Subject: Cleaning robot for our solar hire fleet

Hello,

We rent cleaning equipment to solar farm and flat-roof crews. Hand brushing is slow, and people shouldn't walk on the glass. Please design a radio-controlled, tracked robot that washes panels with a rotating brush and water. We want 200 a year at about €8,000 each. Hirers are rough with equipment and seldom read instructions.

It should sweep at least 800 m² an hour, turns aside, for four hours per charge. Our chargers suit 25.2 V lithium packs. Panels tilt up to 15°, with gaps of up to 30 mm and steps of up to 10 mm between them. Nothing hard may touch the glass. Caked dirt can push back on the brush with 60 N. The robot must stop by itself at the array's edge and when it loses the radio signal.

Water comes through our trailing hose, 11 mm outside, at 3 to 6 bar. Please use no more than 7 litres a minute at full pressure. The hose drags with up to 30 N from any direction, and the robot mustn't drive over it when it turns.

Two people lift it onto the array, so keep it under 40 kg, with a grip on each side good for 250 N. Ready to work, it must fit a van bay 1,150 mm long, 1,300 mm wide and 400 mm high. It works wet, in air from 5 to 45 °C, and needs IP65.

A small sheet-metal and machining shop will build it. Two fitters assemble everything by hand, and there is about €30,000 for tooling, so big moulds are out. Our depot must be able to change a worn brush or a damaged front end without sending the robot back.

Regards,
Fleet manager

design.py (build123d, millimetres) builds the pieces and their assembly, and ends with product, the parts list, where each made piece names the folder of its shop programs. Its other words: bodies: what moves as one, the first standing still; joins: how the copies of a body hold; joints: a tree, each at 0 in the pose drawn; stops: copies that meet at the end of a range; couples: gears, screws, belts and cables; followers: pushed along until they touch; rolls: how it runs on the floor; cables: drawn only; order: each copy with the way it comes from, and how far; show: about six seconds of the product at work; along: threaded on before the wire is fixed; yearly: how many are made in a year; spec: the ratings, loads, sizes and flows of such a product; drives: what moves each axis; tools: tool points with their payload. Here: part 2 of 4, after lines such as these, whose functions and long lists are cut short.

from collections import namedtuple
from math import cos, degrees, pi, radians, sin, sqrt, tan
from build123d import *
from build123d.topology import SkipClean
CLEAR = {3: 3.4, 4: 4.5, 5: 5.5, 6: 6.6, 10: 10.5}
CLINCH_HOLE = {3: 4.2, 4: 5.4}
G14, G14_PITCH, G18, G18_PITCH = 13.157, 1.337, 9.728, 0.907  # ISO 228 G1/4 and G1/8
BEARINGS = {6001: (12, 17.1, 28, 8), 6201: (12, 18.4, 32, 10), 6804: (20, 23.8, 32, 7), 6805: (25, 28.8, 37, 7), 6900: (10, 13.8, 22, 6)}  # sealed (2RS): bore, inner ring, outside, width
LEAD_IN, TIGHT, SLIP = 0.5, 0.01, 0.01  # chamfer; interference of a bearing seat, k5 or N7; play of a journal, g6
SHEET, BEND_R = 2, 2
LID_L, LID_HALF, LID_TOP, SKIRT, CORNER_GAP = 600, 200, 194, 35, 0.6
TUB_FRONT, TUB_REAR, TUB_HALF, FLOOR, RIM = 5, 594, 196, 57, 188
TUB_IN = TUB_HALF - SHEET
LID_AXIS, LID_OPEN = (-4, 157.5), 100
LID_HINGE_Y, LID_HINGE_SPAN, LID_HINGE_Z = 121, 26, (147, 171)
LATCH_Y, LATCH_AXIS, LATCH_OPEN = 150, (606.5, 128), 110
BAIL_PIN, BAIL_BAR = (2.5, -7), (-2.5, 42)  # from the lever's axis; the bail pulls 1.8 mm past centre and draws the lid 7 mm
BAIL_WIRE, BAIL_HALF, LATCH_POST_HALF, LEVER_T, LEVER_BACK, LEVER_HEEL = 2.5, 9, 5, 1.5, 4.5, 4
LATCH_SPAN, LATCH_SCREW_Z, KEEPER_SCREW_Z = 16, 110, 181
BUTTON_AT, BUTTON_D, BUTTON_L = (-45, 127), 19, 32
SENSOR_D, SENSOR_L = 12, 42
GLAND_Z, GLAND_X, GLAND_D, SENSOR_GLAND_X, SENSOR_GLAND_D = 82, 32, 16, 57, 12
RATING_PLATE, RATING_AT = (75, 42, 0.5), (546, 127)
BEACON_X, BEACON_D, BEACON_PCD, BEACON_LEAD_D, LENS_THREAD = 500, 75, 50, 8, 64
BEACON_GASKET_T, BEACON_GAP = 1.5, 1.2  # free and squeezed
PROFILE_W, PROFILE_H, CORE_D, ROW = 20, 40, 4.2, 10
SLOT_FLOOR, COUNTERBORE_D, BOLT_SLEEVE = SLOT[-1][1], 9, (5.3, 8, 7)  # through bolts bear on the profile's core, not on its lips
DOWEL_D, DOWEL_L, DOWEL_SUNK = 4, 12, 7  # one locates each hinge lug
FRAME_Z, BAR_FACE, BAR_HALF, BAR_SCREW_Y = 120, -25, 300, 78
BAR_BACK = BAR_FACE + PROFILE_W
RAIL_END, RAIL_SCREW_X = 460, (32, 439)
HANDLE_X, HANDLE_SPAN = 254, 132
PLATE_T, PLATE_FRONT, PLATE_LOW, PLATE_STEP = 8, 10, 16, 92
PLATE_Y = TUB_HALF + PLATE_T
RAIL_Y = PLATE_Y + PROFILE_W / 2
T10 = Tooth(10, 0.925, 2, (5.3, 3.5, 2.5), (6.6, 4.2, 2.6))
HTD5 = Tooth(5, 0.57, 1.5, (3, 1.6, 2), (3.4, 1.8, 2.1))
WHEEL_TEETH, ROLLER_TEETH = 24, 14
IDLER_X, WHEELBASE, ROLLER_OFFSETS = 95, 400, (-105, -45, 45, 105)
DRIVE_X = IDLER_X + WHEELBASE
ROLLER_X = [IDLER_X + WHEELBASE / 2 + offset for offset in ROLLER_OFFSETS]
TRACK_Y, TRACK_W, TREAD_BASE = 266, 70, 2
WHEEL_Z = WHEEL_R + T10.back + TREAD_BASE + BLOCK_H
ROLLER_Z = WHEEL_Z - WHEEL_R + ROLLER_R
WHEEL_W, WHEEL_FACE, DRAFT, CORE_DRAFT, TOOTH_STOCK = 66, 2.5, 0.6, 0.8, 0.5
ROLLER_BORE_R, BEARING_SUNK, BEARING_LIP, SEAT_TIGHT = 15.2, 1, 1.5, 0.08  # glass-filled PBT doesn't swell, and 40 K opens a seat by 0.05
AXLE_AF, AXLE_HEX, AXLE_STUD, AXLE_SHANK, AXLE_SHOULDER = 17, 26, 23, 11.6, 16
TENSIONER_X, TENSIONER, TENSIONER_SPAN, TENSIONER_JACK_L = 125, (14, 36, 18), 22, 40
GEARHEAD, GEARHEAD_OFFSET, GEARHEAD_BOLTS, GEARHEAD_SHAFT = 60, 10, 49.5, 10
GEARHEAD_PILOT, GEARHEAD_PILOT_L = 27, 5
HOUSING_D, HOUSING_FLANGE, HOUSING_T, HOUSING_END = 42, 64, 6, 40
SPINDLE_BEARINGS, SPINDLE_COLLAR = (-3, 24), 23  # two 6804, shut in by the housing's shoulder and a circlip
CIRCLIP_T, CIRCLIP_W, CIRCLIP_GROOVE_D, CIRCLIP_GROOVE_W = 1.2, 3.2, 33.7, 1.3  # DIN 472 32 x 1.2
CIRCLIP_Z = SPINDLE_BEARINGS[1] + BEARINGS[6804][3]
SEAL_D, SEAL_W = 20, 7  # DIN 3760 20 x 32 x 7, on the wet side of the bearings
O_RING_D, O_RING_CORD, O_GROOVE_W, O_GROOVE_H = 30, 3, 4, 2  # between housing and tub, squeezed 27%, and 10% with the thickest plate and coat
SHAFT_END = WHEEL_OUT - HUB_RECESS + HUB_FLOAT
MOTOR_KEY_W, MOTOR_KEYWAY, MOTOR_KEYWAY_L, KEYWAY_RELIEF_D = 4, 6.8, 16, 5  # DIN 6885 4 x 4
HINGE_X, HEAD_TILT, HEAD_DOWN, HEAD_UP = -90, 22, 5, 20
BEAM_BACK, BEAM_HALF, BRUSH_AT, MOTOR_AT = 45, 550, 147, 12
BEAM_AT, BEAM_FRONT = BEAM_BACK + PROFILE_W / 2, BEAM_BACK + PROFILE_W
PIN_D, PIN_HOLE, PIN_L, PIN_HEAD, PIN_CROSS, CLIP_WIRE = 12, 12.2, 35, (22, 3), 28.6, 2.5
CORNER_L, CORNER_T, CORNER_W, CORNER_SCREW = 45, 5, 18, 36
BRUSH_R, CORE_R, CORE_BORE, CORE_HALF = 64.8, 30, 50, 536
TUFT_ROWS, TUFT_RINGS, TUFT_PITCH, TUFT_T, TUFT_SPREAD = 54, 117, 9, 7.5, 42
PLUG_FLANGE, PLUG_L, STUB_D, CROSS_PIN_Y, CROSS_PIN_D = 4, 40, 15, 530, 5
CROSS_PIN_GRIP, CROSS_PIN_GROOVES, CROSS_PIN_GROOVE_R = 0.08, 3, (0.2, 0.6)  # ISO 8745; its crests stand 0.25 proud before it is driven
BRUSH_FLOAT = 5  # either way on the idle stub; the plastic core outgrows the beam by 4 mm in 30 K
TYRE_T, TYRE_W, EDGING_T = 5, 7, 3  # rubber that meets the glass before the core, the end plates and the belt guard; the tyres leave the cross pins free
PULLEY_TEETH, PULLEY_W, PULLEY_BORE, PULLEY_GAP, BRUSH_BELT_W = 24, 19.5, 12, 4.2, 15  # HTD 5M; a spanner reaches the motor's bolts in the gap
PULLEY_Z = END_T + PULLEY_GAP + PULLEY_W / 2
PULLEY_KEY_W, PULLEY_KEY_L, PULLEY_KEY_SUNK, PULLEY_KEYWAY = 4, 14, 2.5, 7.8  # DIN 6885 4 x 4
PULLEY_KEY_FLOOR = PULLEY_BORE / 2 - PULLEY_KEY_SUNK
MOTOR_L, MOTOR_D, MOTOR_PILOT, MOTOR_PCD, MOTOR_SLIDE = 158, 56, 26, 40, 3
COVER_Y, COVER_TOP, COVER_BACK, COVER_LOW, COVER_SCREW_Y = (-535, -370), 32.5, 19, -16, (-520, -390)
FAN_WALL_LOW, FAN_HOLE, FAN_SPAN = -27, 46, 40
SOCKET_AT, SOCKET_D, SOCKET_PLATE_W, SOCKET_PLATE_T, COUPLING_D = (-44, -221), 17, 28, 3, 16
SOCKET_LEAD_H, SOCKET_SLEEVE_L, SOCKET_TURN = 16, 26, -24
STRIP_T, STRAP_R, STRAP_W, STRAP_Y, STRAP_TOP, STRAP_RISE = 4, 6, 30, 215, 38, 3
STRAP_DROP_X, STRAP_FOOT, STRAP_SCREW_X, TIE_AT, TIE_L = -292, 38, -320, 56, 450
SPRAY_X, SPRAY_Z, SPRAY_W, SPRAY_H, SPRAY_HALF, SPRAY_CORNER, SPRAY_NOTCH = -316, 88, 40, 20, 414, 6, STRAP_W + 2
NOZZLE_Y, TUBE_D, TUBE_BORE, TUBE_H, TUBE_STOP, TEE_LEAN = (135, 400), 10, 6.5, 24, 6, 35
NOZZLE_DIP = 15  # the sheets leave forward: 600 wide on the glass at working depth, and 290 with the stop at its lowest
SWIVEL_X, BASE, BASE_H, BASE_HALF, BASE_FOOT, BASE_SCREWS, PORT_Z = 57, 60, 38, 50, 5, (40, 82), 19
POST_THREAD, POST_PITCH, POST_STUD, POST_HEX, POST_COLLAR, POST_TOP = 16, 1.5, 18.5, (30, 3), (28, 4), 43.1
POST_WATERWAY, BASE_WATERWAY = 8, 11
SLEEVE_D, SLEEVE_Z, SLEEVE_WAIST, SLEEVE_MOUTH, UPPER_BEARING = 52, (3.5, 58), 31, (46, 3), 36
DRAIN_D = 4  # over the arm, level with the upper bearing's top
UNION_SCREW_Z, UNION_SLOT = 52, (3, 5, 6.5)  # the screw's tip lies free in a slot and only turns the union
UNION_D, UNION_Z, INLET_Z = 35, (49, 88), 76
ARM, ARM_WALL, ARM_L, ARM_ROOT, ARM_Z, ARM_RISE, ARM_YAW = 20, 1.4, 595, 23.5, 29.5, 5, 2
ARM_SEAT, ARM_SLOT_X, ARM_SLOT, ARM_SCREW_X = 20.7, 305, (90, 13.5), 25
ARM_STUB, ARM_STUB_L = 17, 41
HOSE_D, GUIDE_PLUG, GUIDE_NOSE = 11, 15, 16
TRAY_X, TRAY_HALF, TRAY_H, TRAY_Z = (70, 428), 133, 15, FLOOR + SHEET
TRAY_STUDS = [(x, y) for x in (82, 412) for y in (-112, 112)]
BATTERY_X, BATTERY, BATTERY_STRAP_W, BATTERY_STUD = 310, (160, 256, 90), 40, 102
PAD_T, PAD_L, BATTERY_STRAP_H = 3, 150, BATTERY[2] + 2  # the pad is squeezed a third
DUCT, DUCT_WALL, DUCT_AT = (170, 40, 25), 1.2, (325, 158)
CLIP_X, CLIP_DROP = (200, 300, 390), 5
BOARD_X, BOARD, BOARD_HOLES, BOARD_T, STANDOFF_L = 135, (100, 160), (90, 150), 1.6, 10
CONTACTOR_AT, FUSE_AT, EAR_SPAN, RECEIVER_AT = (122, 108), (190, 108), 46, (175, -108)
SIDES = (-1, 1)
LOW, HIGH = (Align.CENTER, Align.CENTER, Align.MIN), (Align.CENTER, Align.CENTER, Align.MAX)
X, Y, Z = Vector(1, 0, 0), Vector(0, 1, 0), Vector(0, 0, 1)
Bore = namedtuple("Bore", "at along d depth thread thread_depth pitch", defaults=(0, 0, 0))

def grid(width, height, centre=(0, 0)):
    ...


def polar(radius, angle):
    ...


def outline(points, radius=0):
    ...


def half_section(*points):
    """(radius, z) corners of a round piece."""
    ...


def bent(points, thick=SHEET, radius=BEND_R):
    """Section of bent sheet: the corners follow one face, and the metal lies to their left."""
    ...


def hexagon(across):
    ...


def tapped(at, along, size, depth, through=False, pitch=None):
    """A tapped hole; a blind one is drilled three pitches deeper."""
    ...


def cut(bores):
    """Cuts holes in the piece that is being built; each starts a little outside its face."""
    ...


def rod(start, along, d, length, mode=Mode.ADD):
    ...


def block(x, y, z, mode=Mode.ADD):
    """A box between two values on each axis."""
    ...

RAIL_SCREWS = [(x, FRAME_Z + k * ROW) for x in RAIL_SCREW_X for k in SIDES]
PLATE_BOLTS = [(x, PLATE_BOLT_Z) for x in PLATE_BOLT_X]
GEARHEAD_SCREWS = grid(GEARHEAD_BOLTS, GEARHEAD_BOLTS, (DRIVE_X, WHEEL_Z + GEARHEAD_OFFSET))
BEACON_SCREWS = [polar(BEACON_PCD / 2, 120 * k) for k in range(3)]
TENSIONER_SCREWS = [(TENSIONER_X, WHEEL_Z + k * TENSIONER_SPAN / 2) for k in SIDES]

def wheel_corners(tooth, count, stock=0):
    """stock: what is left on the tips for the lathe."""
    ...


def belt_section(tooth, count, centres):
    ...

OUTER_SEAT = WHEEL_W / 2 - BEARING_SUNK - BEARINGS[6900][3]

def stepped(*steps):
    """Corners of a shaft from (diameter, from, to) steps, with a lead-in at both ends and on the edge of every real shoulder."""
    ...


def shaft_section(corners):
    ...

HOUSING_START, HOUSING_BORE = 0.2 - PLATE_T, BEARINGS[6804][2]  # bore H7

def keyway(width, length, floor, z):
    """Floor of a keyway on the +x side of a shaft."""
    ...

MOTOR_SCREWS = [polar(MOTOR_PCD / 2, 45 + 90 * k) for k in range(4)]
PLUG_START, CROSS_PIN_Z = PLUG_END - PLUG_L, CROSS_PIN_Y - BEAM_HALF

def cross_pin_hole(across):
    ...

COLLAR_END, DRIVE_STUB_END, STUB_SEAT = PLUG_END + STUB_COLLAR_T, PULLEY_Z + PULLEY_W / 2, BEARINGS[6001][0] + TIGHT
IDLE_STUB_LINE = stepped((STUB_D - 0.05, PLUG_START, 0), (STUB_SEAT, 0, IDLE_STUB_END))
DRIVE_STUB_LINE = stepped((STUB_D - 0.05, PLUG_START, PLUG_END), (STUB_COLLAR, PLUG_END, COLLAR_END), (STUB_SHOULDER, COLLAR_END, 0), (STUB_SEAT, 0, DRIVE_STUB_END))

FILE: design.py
FLOAT_SLOT_W, FLOAT_SLOT_L = CROSS_PIN_D + 0.1, CROSS_PIN_D + 2 * BRUSH_FLOAT


def make_idle_stub():
    """The brush's floating end: the plug slides on the greased shank, and its cross pin in the slot."""
    with BuildPart() as part:
        revolve(shaft_section(IDLE_STUB_LINE), Axis.Z)
        extrude(keyway(FLOAT_SLOT_W, FLOAT_SLOT_L, 0, CROSS_PIN_Z), STUB_D, both=True, mode=Mode.SUBTRACT)
    return part.part


def make_drive_stub():
    """Keyed to the pulley"""
    with BuildPart() as part:
        revolve(shaft_section(DRIVE_STUB_LINE), Axis.Z)
        extrude(keyway(PULLEY_KEY_W, PULLEY_KEY_L, PULLEY_KEY_FLOOR, PULLEY_Z), PULLEY_KEY_W, mode=Mode.SUBTRACT)
        cut(cross_pin_hole(STUB_D))
    return part.part


FAN_SCREWS = grid(FAN_SPAN, FAN_SPAN, (-MOTOR_AT, 0))


def make_motor_cover():
    """Open below; its end wall carries the fan."""
    riser, turn, top = 1 - BEAM_BACK, BEND_R + SHEET, PROFILE_H / 2
    outer, inner = COVER_Y
    with BuildPart() as part:
        extrude(Plane.XZ.offset(-outer) * bent([(-BEAM_FRONT, top), (riser, top), (riser, COVER_TOP), (COVER_BACK, COVER_TOP), (COVER_BACK, COVER_LOW)]), inner - turn - outer, dir=Y)
        extrude(Plane.YZ.offset(riser + BEND_R) * bent([(inner - 2 * turn, COVER_TOP), (inner - SHEET, COVER_TOP), (inner - SHEET, FAN_WALL_LOW)]), COVER_BACK - riser - 2 * BEND_R, dir=X)
        cut([Bore((-BEAM_AT, y, top), Z, CLEAR[5], SHEET) for y in COVER_SCREW_Y])
        cut([Bore((-MOTOR_AT, inner, 0), -Y, FAN_HOLE, SHEET), *(Bore((x, inner, z), -Y, CLEAR[4], SHEET) for x, z in FAN_SCREWS)])
    return part.part


SOCKET_SCREWS = [(BAR_FACE + PROFILE_W / 2 - SOCKET_AT[0], k * 7) for k in SIDES]


def make_socket_plate():
    with BuildPart() as part:
        with BuildSketch():
            with Locations((-SOCKET_PLATE_W / 2, 0)):
                RectangleRounded(BAR_BACK - SOCKET_AT[0] + SOCKET_PLATE_W / 2, SOCKET_PLATE_W, 4, align=(Align.MIN, Align.CENTER))
            Circle(SOCKET_D / 2 + 0.15, mode=Mode.SUBTRACT)
            with Locations(*SOCKET_SCREWS):
                Circle(CLEAR[5] / 2, mode=Mode.SUBTRACT)
        extrude(amount=SOCKET_PLATE_T)
    return part.part


# ---------------------------------------------------------------- spray bar

def on_head(forward, up):
    """Side view of a point of the head, from the hinge."""
    return Vector(-forward, up).rotate(Axis.Z, HEAD_TILT)


STRAP_KNEE, STRAP_WAY = on_head(BEAM_BACK, STRAP_TOP), Vector(polar(1, 180 - STRAP_RISE))


def make_spray_strap():
    """From the back of the beam over the brush; the origin is the hinge axis."""
    drop, foot = STRAP_DROP_X - HINGE_X, SPRAY_Z - FRAME_Z
    front = STRAP_KNEE + STRAP_WAY * ((drop + STRIP_T - STRAP_KNEE.X) / STRAP_WAY.X)
    with BuildPart() as part:
        extrude(Plane.XZ * bent([(drop - STRAP_FOOT, foot), (front.X, foot), front, STRAP_KNEE, on_head(BEAM_BACK, -PROFILE_H / 2)], STRIP_T, STRAP_R), STRAP_W / 2, both=True)
        forward = on_head(1, 0)
        cut([Bore((p.X, 0, p.Y), (-forward.X, 0, -forward.Y), CLEAR[5], STRIP_T) for p in (on_head(BEAM_BACK, -ROW), on_head(BEAM_BACK, ROW))])
        cut([Bore((STRAP_SCREW_X - HINGE_X, 0, foot), Z, CLEAR[5], STRIP_T)])
    return part.part


def make_strap_tie():
    with BuildPart() as part:
        Box(STRAP_W, TIE_L, STRIP_T, align=HIGH)
    return part.part


SPRAY_BACK = SPRAY_X + SPRAY_W / 2
SPRAY_RAIL_HOLES = [*(Bore((SPRAY_W / 2, s * y, STRIP_T), -Z, round(G18 + 0.3), STRIP_T) for y in NOZZLE_Y for s in SIDES),
                    *(Bore((SPRAY_BACK - STRAP_SCREW_X, s * STRAP_Y, STRIP_T), -Z, CLEAR[5], STRIP_T) for s in SIDES)]


def make_spray_rail():
    """An angle; x points forward from its heel, and the flange is notched for the straps."""
    with BuildPart() as part:
        extrude(Plane.XZ * outline([(0, 0), (SPRAY_W, 0), (SPRAY_W, STRIP_T), (STRIP_T, STRIP_T), (STRIP_T, SPRAY_H), (0, SPRAY_H)]), SPRAY_HALF, both=True)
        fillet(part.edges().filter_by(Axis.Z).group_by(Axis.X)[-1], SPRAY_CORNER)
        with Locations(*[(0, s * STRAP_Y, STRIP_T) for s in SIDES]):
            Box(2 * STRIP_T, SPRAY_NOTCH, SPRAY_H, align=LOW, mode=Mode.SUBTRACT)
        cut(SPRAY_RAIL_HOLES)
    return part.part


INNER_TUBE_L, OUTER_TUBE_L = NOZZLE_Y[0] - 2 * TUBE_STOP, NOZZLE_Y[1] - NOZZLE_Y[0] - 2 * TUBE_STOP


def spray_tube(length):
    with BuildPart() as part:
        Cylinder(TUBE_D / 2, length, align=LOW)
        Cylinder(TUBE_BORE / 2, length, align=LOW, mode=Mode.SUBTRACT)
    return part.part


def make_inner_spray_tube():
    return spray_tube(INNER_TUBE_L)


def make_outer_spray_tube():
    return spray_tube(OUTER_TUBE_L)


# ---------------------------------------------------------------- swivel and hose arm

BASE_FOOT_HOLES = [Bore((*at, BASE_FOOT), -Z, CLEAR[5], BASE_FOOT) for at in grid(*BASE_SCREWS)]
BASE_POST_HOLE = tapped((0, 0, BASE_H), -Z, POST_THREAD, POST_STUD + 2.5, pitch=POST_PITCH)
BASE_PORT_HOLES = [tapped((-BASE / 2, 0, PORT_Z), X, G14, 12, pitch=G14_PITCH), Bore((-BASE / 2, 0, PORT_Z), X, BASE_WATERWAY, BASE / 2 + 2)]


def make_swivel_base():
    with BuildPart() as part:
        Box(BASE, 2 * BASE_HALF, BASE_FOOT, align=LOW)
        Box(BASE, BASE, BASE_H, align=LOW)
        cut([*BASE_FOOT_HOLES, BASE_POST_HOLE, *BASE_PORT_HOLES])
    return part.part


POST_RELIEF = (13.6, 2.5)
POST_LINE = stepped((POST_THREAD, -POST_STUD, 0), (POST_COLLAR[0], 0, POST_COLLAR[1]), (BEARINGS[6805][0] + TIGHT, POST_COLLAR[1], POST_TOP))
POST_HOLES = [Bore((0, 0, POST_TOP), -Z, POST_WATERWAY, POST_TOP + POST_STUD), tapped((0, 0, POST_TOP), -Z, G14, 12, pitch=G14_PITCH)]


def make_swivel_post():
    """Hollow spindle. A 6 mm key tightens the union through it; a thin spanner takes its hexagon under the sleeve"""
    with BuildPart() as part:
        extrude(hexagon(POST_HEX[0]), POST_HEX[1])
        revolve(shaft_section(POST_LINE), Axis.Z)
        revolve(half_section((POST_RELIEF[0] / 2, -POST_RELIEF[1]), (POST_THREAD, -POST_RELIEF[1]), (POST_THREAD, 0), (POST_RELIEF[0] / 2, 0)), Axis.Z, mode=Mode.SUBTRACT)
        cut(POST_HOLES)
    return part.part


SLEEVE_SEAT_R, LOWER_SEAT = (BEARINGS[6805][2] - TIGHT) / 2, POST_COLLAR[1] + BEARINGS[6805][3]
SLEEVE_LINE = stepped((SLEEVE_D, *SLEEVE_Z))
SLEEVE_BORE = [(SLEEVE_SEAT_R + LEAD_IN, SLEEVE_Z[0]), (SLEEVE_SEAT_R, SLEEVE_Z[0] + LEAD_IN), (SLEEVE_SEAT_R, LOWER_SEAT), (SLEEVE_WAIST / 2, LOWER_SEAT),
               (SLEEVE_WAIST / 2, UPPER_BEARING), (SLEEVE_SEAT_R, UPPER_BEARING), (SLEEVE_SEAT_R, UPPER_BEARING + 8), (SLEEVE_SEAT_R + 1, UPPER_BEARING + 10),
               (SLEEVE_SEAT_R + 1, SLEEVE_Z[1] - SLEEVE_MOUTH[1]), (SLEEVE_MOUTH[0] / 2, SLEEVE_Z[1] - SLEEVE_MOUTH[1]), (SLEEVE_MOUTH[0] / 2, SLEEVE_Z[1])]
ARM_WAY = X.rotate(Axis.Y, -ARM_RISE)
SLEEVE_HOLES = [tapped((ARM_ROOT, 0, ARM_Z), -ARM_WAY, 6, 9, through=True), tapped((SLEEVE_D / 2, 0, UNION_SCREW_Z), -X, 4, 7.5, through=True),
                Bore((SLEEVE_D / 2, 0, UPPER_BEARING + BEARINGS[6805][3] + DRAIN_D / 2 - LEAD_IN), -X, DRAIN_D, 8)]


def make_swivel_sleeve():
    with BuildPart() as part:
        revolve(half_section(*SLEEVE_LINE, *SLEEVE_BORE[::-1]), Axis.Z)
        block((ARM_ROOT, SLEEVE_D), (-SLEEVE_D, SLEEVE_D), (ARM_Z - ARM_SEAT / 2, ARM_Z + ARM_SEAT / 2), Mode.SUBTRACT)
        cut(SLEEVE_HOLES)
    return part.part


def mitred(size, length):
    """Side view of a bar whose root stands upright when the bar rises."""
    lean = size / 2 * tan(radians(ARM_RISE))
    return Plane.XZ * outline([(-lean, -size / 2), (length, -size / 2), (length, size / 2), (lean, size / 2)])


ARM_STUB_HOLES = [Bore((ARM_STUB_L, 0, 0), -X, CLEAR[6], ARM_STUB_L + 1), tapped((ARM_SCREW_X, ARM_STUB / 2, 0), -Y, 4, 6.5, through=True)]
ARM_HOLES = [Bore((ARM_SCREW_X, ARM / 2, 0), -Y, CLEAR[4], ARM_WALL + 1)]


def make_arm_stub():
    """The arm slides over it and comes off with one screw"""
    with BuildPart() as part:
        extrude(mitred(ARM_STUB, ARM_STUB_L), ARM_STUB / 2, both=True)
        cut(ARM_STUB_HOLES)
    return part.part


def make_hose_arm():
    inside = ARM / 2 - ARM_WALL
    with BuildPart() as part:
        extrude(mitred(ARM, ARM_L), ARM / 2, both=True)
        block((-ARM, ARM_L), (-inside, inside), (-inside, inside), Mode.SUBTRACT)
        with BuildSketch():
            with Locations((ARM_SLOT_X, 0)):
                SlotOverall(*ARM_SLOT)
        extrude(amount=ARM, mode=Mode.SUBTRACT)
        chamfer(part.faces().sort_by(Axis.Z)[-1].inner_wires()[0].edges(), LEAD_IN)  # spares the hose
        cut(ARM_HOLES)
    return part.part


def make_hose_guide():
    """Keeps the hose off the arm's cut edge."""
    bore = HOSE_D / 2 + 0.75
    with BuildPart() as part:
        with BuildSketch():
            RectangleRounded(ARM_STUB, ARM_STUB, 2)
        extrude(amount=-GUIDE_PLUG)
        chamfer(part.faces().sort_by(Axis.Z)[0].edges(), LEAD_IN)
        Cone(ARM / 2, bore + 2, GUIDE_NOSE, align=LOW)
        revolve(half_section((0, -GUIDE_PLUG), (bore + 0.3, -GUIDE_PLUG), (bore, 4 - GUIDE_PLUG), (bore, GUIDE_NOSE - 2), (bore + 0.7, GUIDE_NOSE), (0, GUIDE_NOSE)), Axis.Z, mode=Mode.SUBTRACT)
    return part.part


# ---------------------------------------------------------------- inside the tub

BOARD_SCREWS = grid(*BOARD_HOLES, (BOARD_X, 0))
EAR_STUDS = [(x + k * EAR_SPAN / 2, y) for x, y in (CONTACTOR_AT, FUSE_AT) for k in SIDES]
STRAP_STUDS = [(BATTERY_X + k * BATTERY_STUD, 0) for k in SIDES]


def make_equipment_tray():
    with BuildPart() as part:
        extrude(Plane.YZ.offset(TRAY_X[0]) * bent([(-TRAY_HALF, TRAY_H), (-TRAY_HALF, 0), (TRAY_HALF, 0), (TRAY_HALF, TRAY_H)]), TRAY_X[1] - TRAY_X[0], dir=X)
        for places, d in ((TRAY_STUDS, CLEAR[4]), (BOARD_SCREWS, CLINCH_HOLE[3]), (EAR_STUDS, 4), (STRAP_STUDS, 5)):
            cut([Bore((*at, 0), Z, d, SHEET) for at in places])
    return part.part


def make_battery_strap():
    half, top, end = BATTERY[0] / 2 + 0.5, BATTERY_STRAP_H, BATTERY_STUD + 12
    with BuildPart() as part:
        extrude(Plane.XZ * bent([(-end, 0), (-half, 0), (-half, top), (half, top), (half, 0), (end, 0)]), BATTERY_STRAP_W / 2, both=True)
        cut([Bore((k * BATTERY_STUD, 0, 0), Z, CLEAR[6], SHEET) for k in SIDES])
    return part.part


BOARD_CORNER, BOARD_HOLE = 3, 3.2


def make_controller_board():
    with BuildPart() as part:
        with BuildSketch():
            RectangleRounded(*BOARD, BOARD_CORNER)
            with Locations(*grid(*BOARD_HOLES)):
                Circle(BOARD_HOLE / 2, mode=Mode.SUBTRACT)
        extrude(amount=BOARD_T)
    return part.part


# ---------------------------------------------------------------- bought: fasteners and bearings

HEADS = {"ISO4762": {4: (7, 4), 5: (8.5, 5), 6: (10, 6)}, "ISO7380": {3: (5.7, 1.65), 4: (7.6, 2.2), 5: (9.5, 2.75), 6: (10.5, 3.3)}}
HEXAGON_HEADS = {4: 2.8, 6: 4}
KEYS = {3: 2, 4: 2.5, 5: 3, 6: 4}
NUTS = {"M4": (4, 7, 3.2, 5), "M5": (5, 8, 4.7, 6.2), "M6": (6, 10, 5.2, 0), "M10": (10, 16, 8.4, 11.4),
        "M12x1": (12, 18, 6, 0), "M12x1.5": (12, 18, 6, 0), "M16x1.5": (16, 24, 8, 0), "M17x1": (17, 21, 4, 0), "M19x1": (19, 22, 3, 0)}  # thread, across flats, height, over the insert
WASHERS = {4: (4.3, 9, 0.8), 5: (5.3, 10, 1), 6: (6.4, 12, 1.6), 10: (10.5, 20, 2), 12: (13, 24, 2.5)}
HUB_WASHER = (6.4, 17, 3)


def make_screw(kind, size, length):
    shank = [(0, -length), (size / 2 - 0.5, -length), (size / 2, 0.5 - length)]
    with BuildPart() as part:
        if kind == "ISO4017":
            revolve(half_section(*shank, (size / 2, 0), (0, 0)), Axis.Z)
            extrude(hexagon(NUTS[f"M{size}"][1]), HEXAGON_HEADS[size])
            return part.part
        d, top = HEADS[kind][size] if kind in HEADS else (2.24 * size if kind == "ISO10642" else size, 0)
        head = {"ISO4762": [(size / 2, 0), (d / 2, 0), (d / 2, top - 0.5), (d / 2 - 0.4, top)], "ISO7380": [(size / 2, 0), (d / 2, 0), (d / 2, 0.2 * top), (0.4 * d, 0.65 * top), (0.25 * d, top)],
                "ISO10642": [(size / 2, (size - d) / 2), (d / 2, 0)], "ISO4026": [(d / 2, 0)]}[kind]
        revolve(half_section(*shank, *head, (0, top)), Axis.Z)
        extrude(Plane.XY.offset(top) * hexagon({"ISO4762": size - 1, "ISO4026": size / 2}.get(kind, KEYS[size])), 0.35 * size, dir=-Z, mode=Mode.SUBTRACT)
    return part.part


def make_nut(thread, lock=False):
    size, across, height, over = NUTS[thread]
    with BuildPart() as part:
        extrude(hexagon(across), height)
        if lock:
            Cylinder(0.45 * across, over, align=LOW)
        Cylinder(size / 2, max(height, over), align=LOW, mode=Mode.SUBTRACT)
    return part.part


def make_ring(bore, outside, thickness):
    with BuildPart() as part:
        Cylinder(outside / 2, thickness, align=LOW)
        Cylinder(bore / 2, thickness, align=LOW, mode=Mode.SUBTRACT)
    return part.part


def make_bearing_ring(number, outer):
    bore, inner, outside, width = BEARINGS[number]
    return make_ring(inner + 0.2, outside, width) if outer else make_ring(bore, inner, width)


def make_pin(d, length):
    with BuildPart() as part:
        revolve(shaft_section(stepped((d, 0, length))), Axis.Z)
    return part.part


def make_cross_pin():
    """Grooved pin, as driven: the plain half leads, and the tapered crests of the other half lock in the plug's wall"""
    r, crest, length = CROSS_PIN_D / 2, (CROSS_PIN_D + CROSS_PIN_GRIP) / 2, 2 * CORE_R
    with BuildPart() as part:
        revolve(shaft_section([(r - LEAD_IN, 0), (r, LEAD_IN), (r, length / 2), (crest, length - LEAD_IN), (r - LEAD_IN, length)]), Axis.Z)
        with Locations((0, 0, 3 * length / 4)), PolarLocations(r, CROSS_PIN_GROOVES):
            Cone(*CROSS_PIN_GROOVE_R, length / 2, mode=Mode.SUBTRACT)
    return part.part


def make_clinch_nut(size):
    d, height = {3: (6.3, 1.5), 4: (7.9, 2)}[size]
    with BuildPart() as part:
        revolve(half_section((size / 2, -0.9), (CLINCH_HOLE[size] / 2, -0.9), (CLINCH_HOLE[size] / 2, 0), (d / 2, 0), (d / 2, height), (size / 2, height)), Axis.Z)
    return part.part


def make_wing_nut():
    with BuildPart() as part:
        Cone(5, 4, 6.5, align=LOW)
        extrude(Plane.XZ * outline([(-4, 2.3), (4, 2.3), (12.5, 11.5), (8.5, 13), (3, 6.5), (-3, 6.5), (-8.5, 13), (-12.5, 11.5)]), 1, both=True)
        Cylinder(2.5, 13, align=LOW, mode=Mode.SUBTRACT)
    return part.part


T_NUT = [(2.9, 0.8), (2.9, 1.8), (5, 1.8), (5, 3.4), (3.4, 5)]  # half width, depth in the slot


def make_t_nut():
    """z = 0 is the profile's face; the slot runs along x."""
    with BuildPart() as part:
        extrude(Plane.YZ * outline([(a, -d) for a, d in T_NUT] + [(-a, -d) for a, d in T_NUT[::-1]]), 5, both=True)
        Cylinder(2.5, 6, align=HIGH, mode=Mode.SUBTRACT)
    return part.part


def make_end_cap():
    with BuildPart() as part:
        with BuildSketch():
            RectangleRounded(PROFILE_W, PROFILE_H, 1.5)
        extrude(amount=3)
        for k in SIDES:
            rod((0, k * ROW, 0), -Z, CORE_D + 0.08, 6)
    return part.part


def make_key(width, length):
    with BuildPart() as part:
        with BuildSketch():
            SlotOverall(length, width)
        extrude(amount=width)
    return part.part


def make_o_ring():
    with BuildPart() as part:
        Torus((O_RING_D + O_RING_CORD) / 2, O_RING_CORD / 2)
    return part.part


def make_circlip():
    with BuildPart() as part:
        with BuildSketch():
            Circle(CIRCLIP_GROOVE_D / 2)
            Circle(CIRCLIP_GROOVE_D / 2 - CIRCLIP_W, mode=Mode.SUBTRACT)
            Rectangle(CIRCLIP_GROOVE_D, 8, align=(Align.MIN, Align.CENTER), mode=Mode.SUBTRACT)
            with Locations(*[polar((CIRCLIP_GROOVE_D - CIRCLIP_W) / 2 - 0.2, s * 23) for s in SIDES]):
                Circle(0.8, mode=Mode.SUBTRACT)
        extrude(amount=CIRCLIP_T)
    return part.part


def make_shaft_seal():
    inside, outside = SEAL_D / 2, HOUSING_BORE / 2
    with BuildPart() as part:
        revolve(half_section((outside, 0), (outside, SEAL_W), (outside - 1.5, SEAL_W), (outside - 1.5, 1.5), (inside + 2, 1.5), (inside + 1.5, 5), (inside, 4.5), (inside, 4), (inside + 1, 0)), Axis.Z)
    return part.part


def make_ring_clip():
    """One leg goes through the pin, the other snaps round it."""
    hug = (PIN_D + CLIP_WIRE) / 2
    with BuildPart() as part:
        with BuildLine() as wire:
            leg = Line((0, -12), (0, 10))
            neck = JernArc(leg @ 1, leg % 1, 4, 55)
            ring = JernArc(neck @ 1, neck % 1, 11, -275)
            waist = Spline(ring @ 1, polar(hug, 25), tangents=[ring % 1, polar(1, -65)])
            jaw = JernArc(waist @ 1, waist % 1, hug, -65)
            JernArc(jaw @ 1, jaw % 1, 4, 80)
        with BuildSketch(Plane(leg @ 0, z_dir=leg % 0)):
            Circle(CLIP_WIRE / 2)
        sweep(path=wire.wire())
    return part.part


# ---------------------------------------------------------------- bought: drives

def make_track_gearmotor():
    """Gearhead, motor, brake and encoder cap; the shaft points along z"""
    with BuildPart() as part:
        with BuildSketch():
            with Locations((0, GEARHEAD_OFFSET)):
                RectangleRounded(GEARHEAD, GEARHEAD, 4)
        extrude(amount=-50)
        for d, start, length in ((58, 50, 78), (52, 128, 24), (40, 152, 11)):
            rod((0, GEARHEAD_OFFSET, -start), -Z, d, length)
        revolve(shaft_section(stepped((GEARHEAD_PILOT - 2 * SLIP, -1, GEARHEAD_PILOT_L))), Axis.Z)
        cut([Bore((*at, 0), -Z, 5, 12) for at in grid(GEARHEAD_BOLTS, GEARHEAD_BOLTS, (0, GEARHEAD_OFFSET))] + [Bore((0, 0, GEARHEAD_PILOT_L), -Z, GEARHEAD_SHAFT + 0.1, 20 + GEARHEAD_PILOT_L)])
    return part.part


def make_track_motor_shaft():
    with BuildPart() as part:
        revolve(shaft_section(stepped((GEARHEAD_SHAFT - 0.02, -19.9, 25))), Axis.Z)
        block((0, MOTOR_KEYWAY - 0.3), (-MOTOR_KEY_W / 2, MOTOR_KEY_W / 2), (8, 20))
    return part.part


def make_brush_gearmotor():
    with BuildPart() as part:
        Cylinder(MOTOR_D / 2, 55, align=HIGH)
        Cylinder(MOTOR_D / 2 - 1, MOTOR_L, align=HIGH)
        Cylinder(MOTOR_PILOT / 2, 3, align=LOW)
        cut([Bore((*at, 0), -Z, 4, 12) for at in MOTOR_SCREWS] + [Bore((0, 0, 3), -Z, PULLEY_BORE + 0.1, 23)])
    return part.part


def make_brush_motor_shaft():
    with BuildPart() as part:
        revolve(shaft_section(stepped((PULLEY_BORE, -19.9, DRIVE_STUB_END))), Axis.Z)
        extrude(keyway(PULLEY_KEY_W, PULLEY_KEY_L, PULLEY_KEY_FLOOR, PULLEY_Z), PULLEY_KEY_W)
    return part.part


def make_pulley():
    with BuildPart() as part:
        extrude(outline(wheel_corners(HTD5, PULLEY_TEETH)), PULLEY_W / 2, both=True)
        for s in SIDES:
            rod((0, 0, s * PULLEY_W / 2), Z * -s, 42, 1.5)
        Cylinder(PULLEY_BORE / 2 + TIGHT, PULLEY_W, mode=Mode.SUBTRACT)
        block((0, PULLEY_KEYWAY), (-PULLEY_KEY_W / 2, PULLEY_KEY_W / 2), (-PULLEY_W / 2, PULLEY_W / 2), Mode.SUBTRACT)
        rod((0, 0, 0), X, 4, 20, Mode.SUBTRACT)
    return part.part


def make_brush_belt():
    with BuildPart() as part:
        extrude(belt_section(HTD5, PULLEY_TEETH, BRUSH_AT - MOTOR_AT), BRUSH_BELT_W / 2, both=True)
    return part.part


def make_brush_roller():
    """Rings of tufts that merge at the root and taper to their tips; each ring is turned against the last."""
    step = 360 / TUFT_ROWS
    tuft = ((TUFT_SPREAD, -step / 2), (BRUSH_R, 0))
    with BuildPart() as ring:
        with BuildSketch():
            Polygon(*[polar(r, k * step + a) for k in range(TUFT_ROWS) for r, a in tuft], align=None)
            Circle(CORE_R, mode=Mode.SUBTRACT)
        extrude(amount=TUFT_T / 2, both=True)
    with BuildPart() as core:
        Cylinder(CORE_R, 2 * CORE_HALF)
        Cylinder(CORE_BORE / 2, 2 * CORE_HALF, mode=Mode.SUBTRACT)
        cut([Bore((CORE_R, 0, s * CROSS_PIN_Y), -X, CROSS_PIN_D, 2 * CORE_R) for s in SIDES])
    with SkipClean():
        return core.part.fuse(*[Pos(Z=TUFT_PITCH * (k - (TUFT_RINGS - 1) / 2)) * Rot(Z=0.4 * step * k) * ring.part for k in range(TUFT_RINGS)])


def make_edging(radius, width):
    """Rubber strip round the lower front quarter of a plate or guard"""
    with BuildPart() as part:
        with BuildSketch():
            Circle(radius + EDGING_T)
            Circle(radius, mode=Mode.SUBTRACT)
            Rectangle(2 * radius, 2 * radius, align=(Align.MIN, Align.MAX), mode=Mode.INTERSECT)
        extrude(amount=width)
    return part.part


def make_corner_bracket():
    """Sawn from a profile with an open screw port in its window."""
    a, t, port = CORNER_L, CORNER_T, 9.8
    with BuildPart() as part:
        with BuildSketch():
            Polygon((0, 0), (a, 0), (a, t), (27, t), (t, 27), (t, a), (0, a), align=None)
            Polygon((t, t), (23, t), (t, 23), align=None, mode=Mode.SUBTRACT)
            with Locations(Pos(port, port) * Rot(Z=45)):
                Circle(3.8)
                Rectangle(7, 2.4, align=(Align.MAX, Align.CENTER))
                Circle(CORE_D / 2, mode=Mode.SUBTRACT)
                Rectangle(4, 2.6, align=(Align.MIN, Align.CENTER), mode=Mode.SUBTRACT)
        extrude(amount=CORNER_W / 2, both=True)
        cut([Bore((CORNER_SCREW, 0, 0), Y, CLEAR[5], t), Bore((0, CORNER_SCREW, 0), X, CLEAR[5], t)])
    return part.part


def make_fan():
    with BuildPart() as part:
        with BuildSketch():
            RectangleRounded(50, 50, 4)
            Circle(23.5, mode=Mode.SUBTRACT)
            Circle(12)
            with PolarLocations(17.5, 7):
                Rectangle(16, 2.5, rotation=25)
            with Locations(*grid(FAN_SPAN, FAN_SPAN)):
                Circle(2, mode=Mode.SUBTRACT)
        extrude(amount=10)
    return part.part


def make_fan_guard():
    with BuildPart() as part:
        with BuildSketch():
            for radius in (23, 17, 11, 5):
                Circle(radius)
                Circle(radius - 1.5, mode=Mode.SUBTRACT)
            for angle in (45, -45):
                Rectangle(FAN_SPAN * sqrt(2), 1.6, rotation=angle)
            with Locations(*grid(FAN_SPAN, FAN_SPAN)):
                Circle(4)
                Circle(CLEAR[4] / 2, mode=Mode.SUBTRACT)
        extrude(amount=2)
    return part.part


# ---------------------------------------------------------------- bought: box fittings

def make_handle():
    half, reach = HANDLE_SPAN / 2, 46
    with BuildPart() as part:
        with BuildLine(Plane.XZ) as path:
            FilletPolyline((-half, 0), (-half, 14), (22 - half, reach), (half - 22, reach), (half, 14), (half, 0), radius=16)
        with BuildSketch():
            with Locations((-half, 0)):
                Circle(8.5)
        sweep(path=path.wire())
        cut([Bore((s * half, 0, start), Z, d, 50) for s in SIDES for d, start in ((CLEAR[5], 0), (9.5, 7 + LEAD_IN))])
    return part.part


LEAF_T = -LID_AXIS[0]


def countersunk(z):
    cut([Bore((0, k * LID_HINGE_SPAN / 2, z), X, CLEAR[4], 10) for k in SIDES])
    add([Solid.make_cone(4.48, 2, 2.48, Plane((0, k * LID_HINGE_SPAN / 2, z), z_dir=X)) for k in SIDES], mode=Mode.SUBTRACT)


def make_hinge_base():
    """The leaf on the tub, with the pin."""
    heel = [Vector(LEAF_T, z).rotate(Axis.Z, LID_OPEN) for z in (6, 13)]
    with BuildPart() as part:
        block((0, TUB_FRONT + LEAF_T), (-23, 23), (-17, -4.3))
        block((0, LEAF_T - 0.2), (-6.8, 6.8), (-5, 0))
        rod((0, -6.8, 0), Y, 7.6, 13.6)
        rod((0, -20, 0), Y, 4, 40)
        for s in SIDES:
            extrude(Plane.XZ.offset(s * 21.6) * outline([(0, -3), *heel, (0, -12)]), 1.4, both=True)
        countersunk(LID_HINGE_Z[0] - LID_AXIS[1])
    return part.part


def make_hinge_leaf():
    with BuildPart() as part:
        block((0, LEAF_T), (-20, 20), (0, 20))
        rod((0, -20, 0), Y, 7.6, 40)
        rod((0, -7, 0), Y, 12, 14, Mode.SUBTRACT)
        rod((0, -20, 0), Y, 4.1, 40, Mode.SUBTRACT)
        countersunk(LID_HINGE_Z[1] - LID_AXIS[1])
    return part.part


LEVER_IN = LATCH_POST_HALF + 0.2
LEVER_HALF = LEVER_IN + LEVER_T

def make_latch_base():
    """The shut lever lies on the top of its post, and the open one on its foot."""
    wall = TUB_REAR - LATCH_AXIS[0]
    foot = [Vector(x, LEVER_HEEL).rotate(Axis.Z, -LATCH_OPEN) for x in (LEVER_BACK + LEVER_T, LEVER_BACK)]
    with BuildPart() as part:
        block((wall, wall + 2), (-13, 13), (-25, 20))
        extrude(Plane.XZ * outline([(wall, foot[0].Y), *foot, (3.5, 0), (3.5, 12), (LEVER_BACK, 14), (LEVER_BACK, 20), (wall, 20)]), LATCH_POST_HALF, both=True)
        block((wall + 2, LEVER_BACK), (LEVER_T - LATCH_POST_HALF, LATCH_POST_HALF - LEVER_T), (-25, 20), Mode.SUBTRACT)
        rod((0, -LEVER_HALF, 0), Y, 3, 2 * LEVER_HALF)
        cut([Bore((wall, k * LATCH_SPAN / 2, LATCH_SCREW_Z - LATCH_AXIS[1]), X, CLEAR[3], 2) for k in SIDES])
    return part.part


def make_latch_lever():
    """A channel with a finger tab; its cheeks carry the bail under the axis."""
    outside, low = LEVER_BACK + LEVER_T, BAIL_PIN[1] - 2.5
    with BuildPart() as part:
        extrude(Plane.XZ * outline([(outside, 36), (1.5, 36), (-3.5, 0), (0, low), (5, low), (outside, 0)], 1.5), LEVER_HALF, both=True)
        block((-4, LEVER_BACK), (-LEVER_IN, LEVER_IN), (low, 36), Mode.SUBTRACT)
        block((-4, outside), (-LEVER_IN, LEVER_IN), (low, LEVER_HEEL), Mode.SUBTRACT)
        extrude(Plane.XZ * bent([(outside, 30), (outside, 38), (outside + 3, 44)], LEVER_T), LEVER_HALF, both=True)
        cut([Bore((0, -LEVER_HALF, 0), Y, 3.1, 2 * LEVER_HALF), Bore((BAIL_PIN[0], -LEVER_HALF, BAIL_PIN[1]), Y, BAIL_WIRE + 0.1, 2 * LEVER_HALF)])
    return part.part


def make_latch_bail():
    (x0, z0), (x1, z1) = BAIL_PIN, BAIL_BAR
    leg = [(x0, LEVER_IN, z0), (x0, BAIL_HALF, z0), (x1, BAIL_HALF, z1)]
    with BuildPart() as part:
        with BuildLine():
            FilletPolyline(*leg, *[(x, -y, z) for x, y, z in leg[::-1]], radius=2)
        with BuildSketch(Plane(leg[0], z_dir=Y)):
            Circle(BAIL_WIRE / 2)
        sweep()
    return part.part


def make_latch_keeper():
    """The bail lies in a round seat behind the hook's lip."""
    skirt, (x, z) = LID_L - LATCH_AXIS[0], BAIL_BAR
    with BuildPart() as part:
        block((skirt, skirt + 2), (-13, 13), (z - 7, z + 17))
        with BuildSketch(Plane.XZ):
            Polygon((skirt, z - 7), (x, z - 7), (x + 3, z - 3), (x + 3, z - 1), (x + 2, z), (skirt, z), align=None)
            with Locations(BAIL_BAR):
                Circle(BAIL_WIRE / 2 + 0.05, mode=Mode.SUBTRACT)
        extrude(amount=LEVER_HALF, both=True)
        cut([Bore((skirt, k * LATCH_SPAN / 2, KEEPER_SCREW_Z - LATCH_AXIS[1]), X, CLEAR[3], 2) for k in SIDES])
    return part.part


def make_beacon_base():
    with BuildPart() as part:
        revolve(half_section((0, BEACON_GAP), (BEACON_D / 2, BEACON_GAP), (BEACON_D / 2, 6), (36, 9), (LENS_THREAD / 2, 9), (LENS_THREAD / 2, 15), (0, 15)), Axis.Z)
        cut([Bore((*at, 0), Z, 4, 10) for at in BEACON_SCREWS])
    return part.part


def make_beacon_gasket():
    with BuildPart() as part:
        with BuildSketch():
            Circle(BEACON_D / 2 - 0.5)
            Circle(BEACON_LEAD_D, mode=Mode.SUBTRACT)
            with Locations(*BEACON_SCREWS):
                Circle(CLEAR[4] / 2, mode=Mode.SUBTRACT)
        extrude(amount=BEACON_GASKET_T)
    return part.part


def make_beacon_lens():
    with BuildPart() as part:
        revolve(half_section((35, 9), (34.5, 19), (33.7, 20), (32.5, 37.5), (31, 39), (28, 39), (27.5, 38.2), (0, 38.2), (0, 36), (30.5, 36), (LENS_THREAD / 2, 16), (LENS_THREAD / 2, 9)), Axis.Z)
        with Locations((0, 0, 10)):
            with PolarLocations(34.6, 30):
                Box(1.8, 2, 8, align=LOW)  # grip ribs
    return part.part


def make_panel_part(*corners, across=0, height=0):
    """Round part that goes through a wall at z = 0, with an optional hexagon on the wall."""
    with BuildPart() as part:
        revolve(half_section(*corners), Axis.Z)
        if across:
            extrude(hexagon(across), height)
    return part.part


def make_button():
    return make_panel_part((0, -BUTTON_L), (BUTTON_D / 2, -BUTTON_L), (BUTTON_D / 2, 0), (11, 0), (10, 2), (7.5, 2), (7.5, 1.4), (7, 1.4), (7, 3), (0, 3))


def make_antenna():
    return make_panel_part((0, -14), (6, -14), (6, 0), (15, 0), (15, 5), (12, 8), (0, 8))


def make_edge_sensor():
    return make_panel_part((0, -SENSOR_L), (SENSOR_D / 2, -SENSOR_L), (SENSOR_D / 2, 10), (0, 10), across=17, height=4)


def make_vent_plug():
    return make_panel_part((0, -10), (GLAND_D / 2, -10), (GLAND_D / 2, 0), (9, 0), (9, 7), (7, 8.5), (0, 8.5), across=19, height=3.5)


def make_gland(size):
    across, cap, shoulder, top, bore = {12: (15, 8.4, 16, 22, 2.5), 16: (19, 10.6, 19, 25, 4)}[size]
    neck = 0.4 * across
    with BuildPart() as part:
        revolve(half_section((0, -8), (size / 2, -8), (size / 2, 0), (neck, 0), (neck, 5.5), (cap, 5.5), (cap, shoulder), (neck, top), (0, top)), Axis.Z)
        extrude(hexagon(across), 3.5)
        Cylinder(bore, 2 * top, mode=Mode.SUBTRACT)
    return part.part


def make_head_socket():
    """z = 0 is the plate's underside. Above the plate its terminals are buried in an angled backshell, moulded on the lead, whose sleeve points along x."""
    seat, top = -SOCKET_PLATE_T, -SOCKET_LEAD_H - 9
    with BuildPart() as part:
        revolve(half_section((0, top), (8, top), (11, top + 3), (11, seat), (SOCKET_D / 2, seat), (SOCKET_D / 2, 4.5), (COUPLING_D / 2, 4.5), (COUPLING_D / 2, 13), (6, 13), (6, 4), (0, 4)), Axis.Z)
        add(Solid.make_cone(7, 5, SOCKET_SLEEVE_L, Plane((0, 0, -SOCKET_LEAD_H), z_dir=X)))
    return part.part


def make_head_plug():
    """Plug and coupling nut as one"""
    return make_panel_part((0, 4), (6, 4), (6, 13), (COUPLING_D / 2, 13), (COUPLING_D / 2, 5), (10.5, 5), (10.5, 18), (9, 19), (9, 36), (5.5, 44), (0, 44))


def make_rating_plate():
    with BuildPart() as part:
        with BuildSketch():
            RectangleRounded(*RATING_PLATE[:2], 2)
        extrude(amount=RATING_PLATE[2])
    return part.part


def make_battery():
    """The socket is in its front face."""
    length, width, height = BATTERY
    with BuildPart() as part:
        Box(length, width, height, align=LOW)
        fillet(part.edges(), 4)
        block((-length / 2, 8 - length / 2), (52, 68), (66, 74), Mode.SUBTRACT)
    return part.part


def make_battery_pad():
    with BuildPart() as part:
        Box(PAD_L, BATTERY_STRAP_W, PAD_T, align=HIGH)
    return part.part


def make_cable_duct():
    """Duct and lid as one; z = 0 is its adhesive back"""
    length, width, height = DUCT
    with BuildPart() as part:
        Box(*DUCT, align=LOW)
        block((-length, length), (DUCT_WALL - width / 2, width / 2 - DUCT_WALL), (DUCT_WALL, height - DUCT_WALL), Mode.SUBTRACT)
        with Locations((0, 0, height / 2)):
            with GridLocations(12.5, 0, 13, 1):
                Box(5, width, height - 9, mode=Mode.SUBTRACT)
    return part.part


def make_cable_clip():
    with BuildPart() as part:
        Box(19, 19, 1.5, align=HIGH)
        Box(8, 7.6, CLIP_DROP + 3.6, align=HIGH)
        rod((-4, 0, -CLIP_DROP), X, 4.4, 8, Mode.SUBTRACT)
        block((-4, 4), (-1.4, 1.4), (-2 * CLIP_DROP, -CLIP_DROP), Mode.SUBTRACT)
    return part.part


def make_battery_plug():
    with BuildPart() as part:
        block((-16, 8), (-8.02, 8.02), (-4.02, 4.02))
    return part.part


def eared(length, width, height):
    with BuildPart() as part:
        with BuildSketch():
            SlotCenterToCenter(EAR_SPAN, 12)
        extrude(amount=2)
        Box(length, width, height, align=LOW)
        cut([Bore((k * EAR_SPAN / 2, 0, 0), Z, CLEAR[4], 2) for k in SIDES])
    return part.part


def make_contactor():
    return eared(30, 30, 36)


def make_fuse_block():
    return eared(30, 16, 26)


def make_receiver():
    with BuildPart() as part:
        Box(46, 26, 15, align=LOW)
        fillet(part.edges().filter_by(Axis.Z), 3)
    return part.part


# ---------------------------------------------------------------- bought: water

def make_union_stem():
    with BuildPart() as part:
        extrude(Plane.XY.offset(POST_TOP) * hexagon(24), UNION_Z[0] - POST_TOP - 0.1)
        rod((0, 0, POST_TOP), -Z, G14, 10)
        rod((0, 0, POST_TOP), Z, 12, 24)
        rod((0, 0, UNION_Z[0] + 8), Z, 18, 4)
        rod((0, 0, POST_TOP - 10), Z, 5.8, 40, Mode.SUBTRACT)
        extrude(Plane.XY.offset(POST_TOP - 10) * hexagon(6), 6, mode=Mode.SUBTRACT)
    return part.part


def make_union_body():
    with BuildPart() as part:
        revolve(shaft_section(stepped((UNION_D, *UNION_Z))), Axis.Z)
        cut([Bore((0, 0, UNION_Z[0]), Z, 12.06, POST_TOP + 24.1 - UNION_Z[0]), Bore((0, 0, UNION_Z[0]), Z, 7, INLET_Z + 4 - UNION_Z[0]),
             Bore((UNION_D / 2, 0, INLET_Z), -X, G14, 11), Bore((UNION_D / 2, 0, INLET_Z), -X, 7, UNION_D / 2)])
        rod((0, 0, UNION_Z[0] + 7.9), Z, 18.2, 4.2, Mode.SUBTRACT)
        depth, width, height = UNION_SLOT
        block((UNION_D / 2 - depth, UNION_D / 2), (-width / 2, width / 2), (UNION_Z[0], UNION_Z[0] + height), Mode.SUBTRACT)
    return part.part


def make_hose_tail():
    """G1/4 tail with its crimped ferrule."""
    with BuildPart() as part:
        revolve(half_section((0, -9), (G14 / 2, -9), (G14 / 2, 0), (6, 0), (6, 20), (7.5, 20), (7.5, 42), (0, 42)), Axis.Z)
        extrude(hexagon(15), 5)
        extrude(Plane.XY.offset(9) * hexagon(17), 9)
        Cylinder(3.5, 100, mode=Mode.SUBTRACT)
    return part.part


def push_socket(start, along):
    """One end of a 10 mm push fitting, with its collet."""
    rod(start, along, 17, 20)
    rod(Vector(start) + along * 20, along, 13, 2)
    rod(Vector(start) + along * 22, along, 17, 2)


def push_bore(start, along):
    rod(start, along, TUBE_BORE, TUBE_STOP, Mode.SUBTRACT)
    rod(Vector(start) + along * TUBE_STOP, along, TUBE_D, 20, Mode.SUBTRACT)


def make_feed_fitting():
    with BuildPart() as part:
        rod((0, 0, 0), -Z, G14, 9)
        extrude(hexagon(17), 6)
        rod((0, 0, 6), Z, 14, 5)
        rod((0, 0, -9), Z, TUBE_BORE, 9, Mode.SUBTRACT)
        rod((0, 0, 0), Z, TUBE_D, 11, Mode.SUBTRACT)
    return part.part


def nozzle_fitting(ways):
    """Push fitting that swivels on its G1/8 stud, so the nozzle is held at its aim while the stud is tightened; z = 0 is the rail's top."""
    centre = (0, 0, TUBE_H)
    with BuildPart() as part:
        rod((0, 0, 0), -Z, G18, STRIP_T + 6)
        extrude(hexagon(17), 6)
        rod((0, 0, 0), Z, 14, TUBE_H)
        if len(ways) == 1:
            with Locations(centre):
                Sphere(8.4)
        for way in ways:
            push_socket(centre, way)
        for way in ways:
            push_bore(centre, way)
        rod((0, 0, TUBE_H + 2), -Z, 5, 40, Mode.SUBTRACT)
    return part.part


def make_nozzle_elbow():
    return nozzle_fitting([Y])


def make_nozzle_tee():
    return nozzle_fitting([Y, -Y])


def make_feed_tee():
    with BuildPart() as part:
        for way in (Y, -Y):
            push_socket((0, 0, 0), way)
        rod((0, 0, 0), Z, 14, 10)
        push_socket((0, 0, 9), Z)
        for way in (Y, -Y):
            push_bore((0, 0, 0), way)
        push_bore((0, 0, 9), Z)
        rod((0, 0, 0), Z, 6, 9, Mode.SUBTRACT)
    return part.part


def make_nozzle():
    """Flood nozzle: the jet strikes the slanted face and leaves toward -x as a flat sheet."""
    with BuildPart() as part:
        extrude(hexagon(14), 10, dir=-Z)
        rod((0, 0, -10), -Z, 10, 8)
        cut([Bore((0, 0, 0), -Z, G18, 8), Bore((0, 0, 0), -Z, 4, 11), Bore((0, 0, 0), -Z, 1.2, 14)])
        extrude(Plane.XZ * outline([(-6, -13), (1, -13), (1, -15), (-6, -15 - 7 * tan(radians(NOZZLE_DIP)))]), 6, both=True, mode=Mode.SUBTRACT)
    return part.part


# ---------------------------------------------------------------- places, bodies and order of assembly
# Pipe threads, the swivel's foot, the hinges and all screws through the tub or lid go in with sealant, and all other screws
# that have no lock nut with thread locker; neither is listed among the joins, except at the swivel's set screw

PLACES, BODIES, JOINS = {}, {"frame": []}, []
FAR = 260


def at(origin, z=Z, x=None):
    return Location(Plane(origin, z_dir=z, x_dir=x))


def outward(s, x, y, z):
    """On side s, with z pointing outward and y up."""
    return at((x, s * y, z), Y * s, X * -s)


def copies(piece, body, *places):
    first = len(PLACES.setdefault(piece, []))
    PLACES[piece] += places
    names = [f"{piece}-{first + k + 1}" for k in range(len(places))]
    BODIES.setdefault(body, []).extend(names)
    return names


def put(names, *moves):
    """A step: the copies, and their way out from their place."""
    if len(moves) == 1:
        return {"put": names, "from": list(moves[0].normalized()), "travel": moves[0].length}
    return {"put": names, "path": [list(m) for m in moves]} if moves else {"put": names}


def group(name, steps, *moves):
    return [{"group": name, "steps": steps}, put(["@" + name], *moves)]


def join(names, other, how):
    JOINS.extend([name, other, how] for name in names)
    return names


def axis_of(place):
    return place.z_axis.direction


def along_z(piece, body, places, *moves):
    """A step for screws, nuts and the like, which come in along their own z."""
    way = axis_of(places[0])
    return put(copies(piece, body, *places), *([way * moves[0], *moves[1:]] if moves else [way * 80]))


def washed(piece, body, places, size=5):
    """Steps for washers and their screws or nuts."""
    return [along_z(f"Washer M{size}", body, places), along_z(piece, body, [p * Pos(Z=WASHERS[size][2]) for p in places])]


def bearing(number, inner_body, outer_body, place, shaft=None, seat=None):
    """A ring is pressed where its shaft or seat is named; otherwise it slides on, and is shut in or clamped."""
    inner, outer = copies(f"Bearing {number} inner ring", inner_body, place), copies(f"Bearing {number} outer ring", outer_body, place)
    return (join(inner, shaft, "press") if shaft else inner) + (join(outer, seat, "press") if seat else outer)


def t_nuts(body, places, slide):
    """A step for T-nuts under screw places on a profile's face; they slide in from its end."""
    return put(copies("T-nut M5", body, *[at(p.position, axis_of(p), slide.normalized()) for p in places]), slide)


def lifted(places, height):
    return [p * Pos(Z=height) for p in places]


def sleeved(piece, places):
    """Steps for through bolts on a profile's face, whose sleeves stand on the slot's floor."""
    return [along_z("Bolt sleeve", "frame", lifted(places, -SLOT_FLOOR)), along_z(piece, "frame", lifted(places, BOLT_SLEEVE[2] - SLOT_FLOOR))]


def lug_steps(piece, body, reach, places, move):
    """Lugs with their dowels."""
    steps = []
    for place in places:
        copy = copies(piece, body, place)
        dowel = join(copies("Dowel", body, place * at((reach - DOWEL_SUNK, 0, 0), X)), copy[0], "press")
        steps += group(copy[0].lower(), [put(copy), put(dowel, place.x_axis.direction * 30)], move)
    return steps


def wheel_steps(piece, body, s, x, z, turn=0):
    """An idler or roller with its bearings, pushed on its axle and screwed."""
    place = outward(s, x, TRACK_Y, z)
    wheel = copies(piece, body, place * Rot(Z=turn))
    steps = [put(wheel), put(bearing(6201, "frame", body, place * Pos(Z=-WHEEL_W / 2), seat=wheel[0]), Y * -s * 40),
             put(bearing(6900, "frame", body, place * Pos(Z=OUTER_SEAT), seat=wheel[0]), Y * s * 40)]
    return group(body, steps, Y * s * 110) + washed("Button screw M6x12", "frame", [place * Pos(Z=WHEEL_W / 2 - BEARING_SUNK)], 6)


def side_steps(s, side):
    out, up = Y * s, Z * FAR
    on_plate = lambda points, lift=0: [outward(s, x, PLATE_Y + lift, z) for x, z in points]
    in_tub = lambda points: [outward(-s, x, -TUB_IN, z) for x, z in points]
    axle_spots = [(IDLER_X, WHEEL_Z), *((x, ROLLER_Z) for x in ROLLER_X)]
    axles = copies("Axle", "frame", *[p * Rot(Z=90) for p in on_plate(axle_spots)])
    jack = at((IDLER_X + AXLE_AF / 2 + TENSIONER_JACK_L, s * (PLATE_Y + TENSIONER[2] / 2), WHEEL_Z), X)
    tensioner = [put(copies("Tension block", "frame", *on_plate([(TENSIONER_X, WHEEL_Z)]))),
                 along_z("Nut M6", "frame", [at((TENSIONER_X + TENSIONER[0] / 2, jack.position.Y, WHEEL_Z), X)]), along_z("Hexagon bolt M6x40", "frame", [jack])]
    steps = group(f"{side} track plate", [
        put(copies("Track plate", "frame", at((0, s * (TUB_HALF + PLATE_T / 2) + PLATE_T / 2, 0), -Y, X))),
        along_z("Axle washer", "frame", on_plate(axle_spots)), put(axles, out * 60), *washed("Lock nut M10", "frame", [outward(-s, x, -TUB_HALF, z) for x, z in axle_spots], 10),
        *group(f"{side} tensioner", tensioner, out * 110), along_z("Cap screw M5x25", "frame", on_plate(TENSIONER_SCREWS, TENSIONER[2]))], out * 80)
    steps += [along_z("Cap screw M5x20", "frame", on_plate(PLATE_BOLTS)), along_z("Lock nut M5", "frame", in_tub(PLATE_BOLTS), 25, up)]

    handle_feet = on_plate([(HANDLE_X + k * HANDLE_SPAN / 2, FRAME_Z + ROW) for k in SIDES], PROFILE_W)
    rail = copies("Side rail", "frame", at((0, s * RAIL_Y, FRAME_Z), X, -out))
    cap = join(copies("End cap", "frame", at((RAIL_END, s * RAIL_Y, FRAME_Z), X, Y)), rail[0], "press")
    steps += group(f"{side} rail", [put(rail), t_nuts("frame", handle_feet, X * 320), put(cap, X * 30)], out * 80)
    steps += [*sleeved("Cap screw M5x40", on_plate(RAIL_SCREWS, PROFILE_W)), along_z("Lock nut M5", "frame", in_tub(RAIL_SCREWS), 25, up)]

    drive, (hub,) = f"{side} drive wheel", on_plate([(DRIVE_X, WHEEL_Z)])
    housing, shaft = copies("Bearing housing", "frame", hub), copies("Drive shaft", drive, hub)
    spindle = [put(shaft), *(put(bearing(6804, drive, "frame", hub * Pos(Z=z), shaft[0]), out * travel) for z, travel in zip(SPINDLE_BEARINGS, (-30, 90)))]
    steps += group(f"{side} drive housing", [
        put(housing), *group(f"{side} drive shaft", spindle, out * 70),
        put(join(copies("Circlip", "frame", hub * Pos(Z=CIRCLIP_Z)), housing[0], "snap"), out * 80),
        put(join(copies("Shaft seal", "frame", hub * Pos(Z=HOUSING_END - SEAL_W)), housing[0], "press"), out * 80),
        put(copies("O-ring", "frame", hub * Pos(Z=(HOUSING_START + O_GROOVE_H - PLATE_T) / 2)), out * -40)], out * 60)
    motor = hub * Pos(Z=-PLATE_T - SHEET)
    steps += [put(copies("Track gearmotor", "frame", motor) + copies("Track motor shaft", drive, motor), out * -30, up),
              along_z("Cap screw M5x25", "frame", on_plate(GEARHEAD_SCREWS, HOUSING_T)),
              put(copies("Drive wheel", drive, outward(s, DRIVE_X, TRACK_Y, WHEEL_Z)), out * 110),
              along_z("Hub washer", drive, [hub * Pos(Z=SHAFT_END)]), along_z("Button screw M6x12", drive, [hub * Pos(Z=SHAFT_END + HUB_WASHER[2])])]

    steps += wheel_steps("Idler wheel", f"{side} idler", s, IDLER_X, WHEEL_Z)
    for k, x in enumerate(ROLLER_X):
        steps += wheel_steps("Road roller", f"{side} roller {k + 1}", s, x, ROLLER_Z, (x - IDLER_X) % T10.pitch / T10.pitch * 360 / ROLLER_TEETH)
    track = at((IDLER_X, s * TRACK_Y, WHEEL_Z), -Y, X)
    belt = copies("Track belt", "frame", track)
    steps += [{"group": f"{side} belt", "steps": [put(belt), put(join(copies("Track tread", "frame", track), belt[0], "glue"), out * 100)]},
              {"put": [f"@{side} belt"], "in_place": "wound"}]  # endless: it is worked over the wheels with the idler slid back
    return steps + [put(copies("Handle", "frame", outward(s, HANDLE_X, PLATE_Y + PROFILE_W, FRAME_Z + ROW)), out * 100), along_z("Cap screw M5x12", "frame", lifted(handle_feet, 7), 120)]
